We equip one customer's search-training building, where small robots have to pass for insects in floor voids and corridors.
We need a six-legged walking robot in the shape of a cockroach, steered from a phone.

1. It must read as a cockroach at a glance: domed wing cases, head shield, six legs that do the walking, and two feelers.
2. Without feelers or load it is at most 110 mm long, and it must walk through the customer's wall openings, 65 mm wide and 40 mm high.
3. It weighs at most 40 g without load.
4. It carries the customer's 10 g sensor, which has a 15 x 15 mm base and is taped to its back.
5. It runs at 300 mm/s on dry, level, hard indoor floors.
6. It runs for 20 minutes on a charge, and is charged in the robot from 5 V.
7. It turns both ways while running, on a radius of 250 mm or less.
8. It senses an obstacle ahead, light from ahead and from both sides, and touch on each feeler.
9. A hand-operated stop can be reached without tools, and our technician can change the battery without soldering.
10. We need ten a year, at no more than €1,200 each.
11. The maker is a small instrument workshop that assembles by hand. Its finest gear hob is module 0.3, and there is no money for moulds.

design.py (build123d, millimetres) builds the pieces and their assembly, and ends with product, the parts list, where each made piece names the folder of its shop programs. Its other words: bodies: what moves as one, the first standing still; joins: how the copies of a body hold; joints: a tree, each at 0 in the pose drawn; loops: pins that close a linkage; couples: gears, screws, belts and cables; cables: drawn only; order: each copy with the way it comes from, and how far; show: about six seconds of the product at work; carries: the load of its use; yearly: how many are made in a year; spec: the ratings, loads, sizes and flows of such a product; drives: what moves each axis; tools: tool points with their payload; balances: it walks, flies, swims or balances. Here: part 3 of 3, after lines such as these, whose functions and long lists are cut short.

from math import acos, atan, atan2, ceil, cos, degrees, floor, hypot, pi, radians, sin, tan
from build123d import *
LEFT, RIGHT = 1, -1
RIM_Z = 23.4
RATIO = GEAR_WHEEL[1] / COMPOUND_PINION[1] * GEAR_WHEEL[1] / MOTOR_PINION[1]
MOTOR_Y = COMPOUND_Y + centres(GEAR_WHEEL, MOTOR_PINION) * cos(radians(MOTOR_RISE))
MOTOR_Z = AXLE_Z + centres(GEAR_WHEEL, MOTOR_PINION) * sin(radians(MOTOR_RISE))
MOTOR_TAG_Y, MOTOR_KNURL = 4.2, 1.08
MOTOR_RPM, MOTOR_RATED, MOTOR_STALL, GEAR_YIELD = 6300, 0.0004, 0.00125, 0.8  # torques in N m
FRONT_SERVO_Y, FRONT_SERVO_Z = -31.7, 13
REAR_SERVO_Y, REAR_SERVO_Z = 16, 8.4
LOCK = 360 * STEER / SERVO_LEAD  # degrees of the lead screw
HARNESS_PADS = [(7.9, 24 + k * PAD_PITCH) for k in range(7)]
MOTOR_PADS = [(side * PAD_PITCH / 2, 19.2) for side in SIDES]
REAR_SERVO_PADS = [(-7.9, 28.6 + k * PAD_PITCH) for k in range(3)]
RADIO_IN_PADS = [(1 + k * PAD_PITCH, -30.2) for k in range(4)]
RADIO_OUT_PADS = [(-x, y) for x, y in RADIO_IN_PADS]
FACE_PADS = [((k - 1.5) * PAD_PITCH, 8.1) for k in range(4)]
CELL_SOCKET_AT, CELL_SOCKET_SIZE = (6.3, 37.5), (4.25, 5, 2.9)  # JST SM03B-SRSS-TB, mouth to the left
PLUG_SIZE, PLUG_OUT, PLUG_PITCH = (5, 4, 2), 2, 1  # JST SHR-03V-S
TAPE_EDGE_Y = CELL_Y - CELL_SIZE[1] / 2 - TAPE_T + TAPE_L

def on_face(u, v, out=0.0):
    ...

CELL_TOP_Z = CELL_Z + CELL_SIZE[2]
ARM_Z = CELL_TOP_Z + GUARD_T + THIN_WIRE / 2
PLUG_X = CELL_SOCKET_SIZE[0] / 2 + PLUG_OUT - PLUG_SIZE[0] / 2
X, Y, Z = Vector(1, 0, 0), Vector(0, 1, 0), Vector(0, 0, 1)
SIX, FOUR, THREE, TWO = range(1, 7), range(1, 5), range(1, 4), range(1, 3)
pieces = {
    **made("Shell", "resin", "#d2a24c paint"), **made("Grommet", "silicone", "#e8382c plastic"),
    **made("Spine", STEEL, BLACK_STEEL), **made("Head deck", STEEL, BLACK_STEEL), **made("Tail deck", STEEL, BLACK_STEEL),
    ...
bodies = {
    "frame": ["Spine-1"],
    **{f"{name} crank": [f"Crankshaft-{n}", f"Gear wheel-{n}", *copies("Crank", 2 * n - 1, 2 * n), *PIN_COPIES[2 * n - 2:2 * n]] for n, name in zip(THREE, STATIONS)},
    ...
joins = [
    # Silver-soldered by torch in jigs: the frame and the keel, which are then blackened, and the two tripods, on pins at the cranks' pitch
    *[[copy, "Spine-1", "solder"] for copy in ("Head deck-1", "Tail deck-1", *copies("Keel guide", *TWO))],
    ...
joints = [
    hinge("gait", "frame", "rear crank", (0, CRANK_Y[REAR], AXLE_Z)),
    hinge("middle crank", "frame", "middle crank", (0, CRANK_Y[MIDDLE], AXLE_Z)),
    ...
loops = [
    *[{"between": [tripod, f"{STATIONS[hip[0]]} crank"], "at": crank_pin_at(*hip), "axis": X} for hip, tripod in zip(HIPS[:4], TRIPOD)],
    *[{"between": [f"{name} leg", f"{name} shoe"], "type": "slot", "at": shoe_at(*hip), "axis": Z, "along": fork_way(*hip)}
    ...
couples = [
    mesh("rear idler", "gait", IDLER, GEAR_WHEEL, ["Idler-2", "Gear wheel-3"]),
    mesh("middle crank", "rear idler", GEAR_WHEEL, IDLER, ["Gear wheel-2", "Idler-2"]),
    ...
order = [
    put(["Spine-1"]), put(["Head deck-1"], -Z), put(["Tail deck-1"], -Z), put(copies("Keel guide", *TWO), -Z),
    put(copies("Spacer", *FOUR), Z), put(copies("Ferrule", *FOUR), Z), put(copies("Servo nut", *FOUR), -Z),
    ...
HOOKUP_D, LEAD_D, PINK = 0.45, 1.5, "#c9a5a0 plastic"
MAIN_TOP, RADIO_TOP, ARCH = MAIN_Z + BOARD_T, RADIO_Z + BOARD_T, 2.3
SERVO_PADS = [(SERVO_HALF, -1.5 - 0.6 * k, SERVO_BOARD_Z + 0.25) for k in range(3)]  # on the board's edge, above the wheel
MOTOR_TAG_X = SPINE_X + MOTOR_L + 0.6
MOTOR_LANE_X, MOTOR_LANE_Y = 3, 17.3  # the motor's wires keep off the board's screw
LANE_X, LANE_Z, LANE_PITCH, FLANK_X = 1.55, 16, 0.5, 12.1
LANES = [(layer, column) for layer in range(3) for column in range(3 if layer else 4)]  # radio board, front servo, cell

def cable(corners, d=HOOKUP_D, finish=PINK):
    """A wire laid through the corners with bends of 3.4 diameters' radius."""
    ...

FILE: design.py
def harness(k):
    """Wire k leaves the main board, sweeps down the left flank, and runs under the motor and through the clips to the head."""
    layer, column = LANES[k]
    flank_x, lane_x, lane_z = FLANK_X + LANE_PITCH * column, LANE_X + LANE_PITCH * column, LANE_Z - LANE_PITCH * layer
    if k < len(HARNESS_PADS):
        x, y = HARNESS_PADS[k]
        aft = [(x, y, MAIN_TOP), (x, y, MAIN_TOP + ARCH), (flank_x, y - 0.5, MAIN_TOP + ARCH)]
    else:
        y, z = CELL_SOCKET_AT[1] + (column - 1) * PLUG_PITCH, MAIN_TOP + CELL_SOCKET_SIZE[2] / 2
        aft = [(CELL_SOCKET_AT[0] + PLUG_X + PLUG_SIZE[0] / 2, y, z), (flank_x, y, z)]
    aft += [(flank_x, 18.5 + 1.2 * layer, lane_z), (flank_x - 1, 15 - 0.6 * column, lane_z), (lane_x, 12.5 - 0.6 * column, lane_z)]
    if layer == 0:
        (x, y), rise_y = RADIO_IN_PADS[k], -25.2
        return aft + [(lane_x, rise_y, lane_z), (x, rise_y - 0.4, RADIO_TOP + ARCH), (x, y, RADIO_TOP + ARCH), (x, y, RADIO_TOP)]
    if layer == 1:
        (x, y, z), rise_y, over_z = SERVO_PADS[2 - column], -26.4, RADIO_TOP + 1.1
        y, z = FRONT_SERVO_Y + y, FRONT_SERVO_Z + z
        return aft + [(lane_x, rise_y, lane_z), (lane_x + 2, rise_y - 0.2, over_z), (x + 2, y, over_z), (x + 2, y, z), (x, y, z)]
    drop_x, drop_y, over_z = lane_x + 3.1, -29.2, ARM_Z + 0.85
    return aft + [(lane_x, -25.8, lane_z), (drop_x, drop_y, lane_z), (drop_x, drop_y, over_z), (drop_x, TAPE_EDGE_Y - 0.2, over_z), (drop_x, TAPE_EDGE_Y - 1.6, CELL_TOP_Z)]


def motor_wire(k):
    (x, y), z = MOTOR_PADS[k], MAIN_TOP + ARCH + 0.6 * (1 - k)
    tag = [(MOTOR_TAG_X, MOTOR_Y + MOTOR_TAG_Y, MOTOR_Z)] if k == 0 else [(MOTOR_TAG_X, MOTOR_Y - MOTOR_TAG_Y, MOTOR_Z), (MOTOR_TAG_X + 0.3, MOTOR_Y - 1.5, z)]
    return tag + [(MOTOR_TAG_X + 0.3, MOTOR_LANE_Y, z), (MOTOR_LANE_X, MOTOR_LANE_Y, z), (x, y, z), (x, y, MAIN_TOP)]


def rear_servo_wire(k):
    """Runs aft under the tail deck, and loops up the right flank."""
    (x, y), (root_x, root_y, z) = REAR_SERVO_PADS[2 - k], SERVO_PADS[k]
    root_y, z, turn_x, flank_x = REAR_SERVO_Y - root_y, REAR_SERVO_Z + z, -root_x - 2.8 + LANE_PITCH * k, x - 4.4 + LANE_PITCH * k
    return [(-root_x, root_y, z), (turn_x, root_y, z), (flank_x, y - 1.5, z - 0.5), (flank_x, y, MAIN_TOP + ARCH), (x, y, MAIN_TOP + ARCH), (x, y, MAIN_TOP)]


# Four cores in one sleeve, which fan out to their pads at both ends, pad for pad: 3V3, ground, SDA, SCL; a bead of epoxy ties the sleeve to the face board
FACE_LEAD_END = (Vector(*RADIO_OUT_PADS[1], RADIO_TOP) + Vector(*RADIO_OUT_PADS[2], RADIO_TOP)) / 2
FACE_LEAD = [on_face(0, FACE_PADS[0][1]), (-0.6, -40, RADIO_TOP + 2.6), (-2, -33.6, RADIO_TOP + 3), FACE_LEAD_END + Z * LEAD_D / 3]

# Rails: VBAT 3.7 V from the cell (0.8 A peak, 0.21 A running, so 23 minutes from 80 mAh); VSW, the same behind the slide switch, which is the stop,
# for the controller, the motor and the servos; 3V3 from the regulator, 30 mA, for the head; VCHG 5 V, 50 mA, from the charging socket.
# Motor: a bridge of four transistors (4 A) on the main board, two wires; shorting it is the brake. There is no current sensor:
# a stall shows as a sag of 0.2 V in the controller's own supply, and the controller cuts the motor at 0.15 V.
# Servos: VSW, ground and a pulse line from the controller; harness wires 5 to 7 in front, three short wires at the rear.
# Radio board: 3V3, ground, SDA and SCL on harness wires 1 to 4; the green four-core lead takes them on to the face board.
# Ranger, light sensor, side detectors and feeler contacts: each has an input of the face board's own controller, which also pulses the ranger's emitter.
# Cell: plus, minus and its thermistor, which the charger watches, on harness wires 8 to 10 and their plug.
cables = [*[cable(harness(k)) for k in range(len(LANES))], *[cable(motor_wire(k)) for k in range(2)], *[cable(rear_servo_wire(k)) for k in range(3)],
          cable(FACE_LEAD, LEAD_D, "#2fc08f plastic")]

product = {
    "name": "Cockroach robot",
    "yearly": 10,
    "balances": True,  # it walks
    "pieces": pieces,
    "bodies": bodies,
    "joins": joins,
    "joints": joints,
    "loops": loops,
    "couples": couples,
    # Front, middle and rear feet stride 9.5, 12.3 and 10.1 mm, and give 9, 7 and 17 mm a newton. On one tripod the body sinks 1.1 mm and bounces at 15 Hz,
    # so at 12.4 turns, 25 steps, a second the legs take up the cranks' lift and the feet stay down. They bear most in mid stroke, where they
    # move at pi x 10.6 x 12.4 = 410 mm/s; with slip, the robot runs at 300. The sprawled front and rear feet also wipe 6 and 9 mm sideways in each step:
    # the wire gives about 1 mm of that, and the caps slide the rest.
    "drives": [
        {"joint": "gait", "by": ["Motor can-1", "Motor shaft-1"], "rated": MOTOR_RATED * RATIO * GEAR_YIELD, "peak": MOTOR_STALL * RATIO * GEAR_YIELD,
         "speed": 6 * MOTOR_RPM / RATIO},
        *[{"joint": f"{end} steer", "by": [f"Servo frame-{n}", f"Servo slider-{n}"], "rated": 0.4, "peak": 0.8, "speed": 50} for n, end in zip(TWO, ("front", "rear"))],
    ],
    "tools": [{"on": "Shell-1", "at": (0, -12, RIM_Z + 9), "payload_kg": 0.01}],
    "carries": [{"on": ["Shell-1"], "newtons": 0.1}],
    "spec": {"grams": 32, "volts": 3.7, "watts": 0.8, "run_hours": 0.33},
    "cables": cables,
    "order": order,
    "show": [
        {"move": {"gait": 720 * k, "front servo wheel": way * LOCK, "rear servo wheel": way * LOCK}, "seconds": 2, "steady": True}
        for k, way in zip(THREE, (0, LEFT, RIGHT))
    ],
}
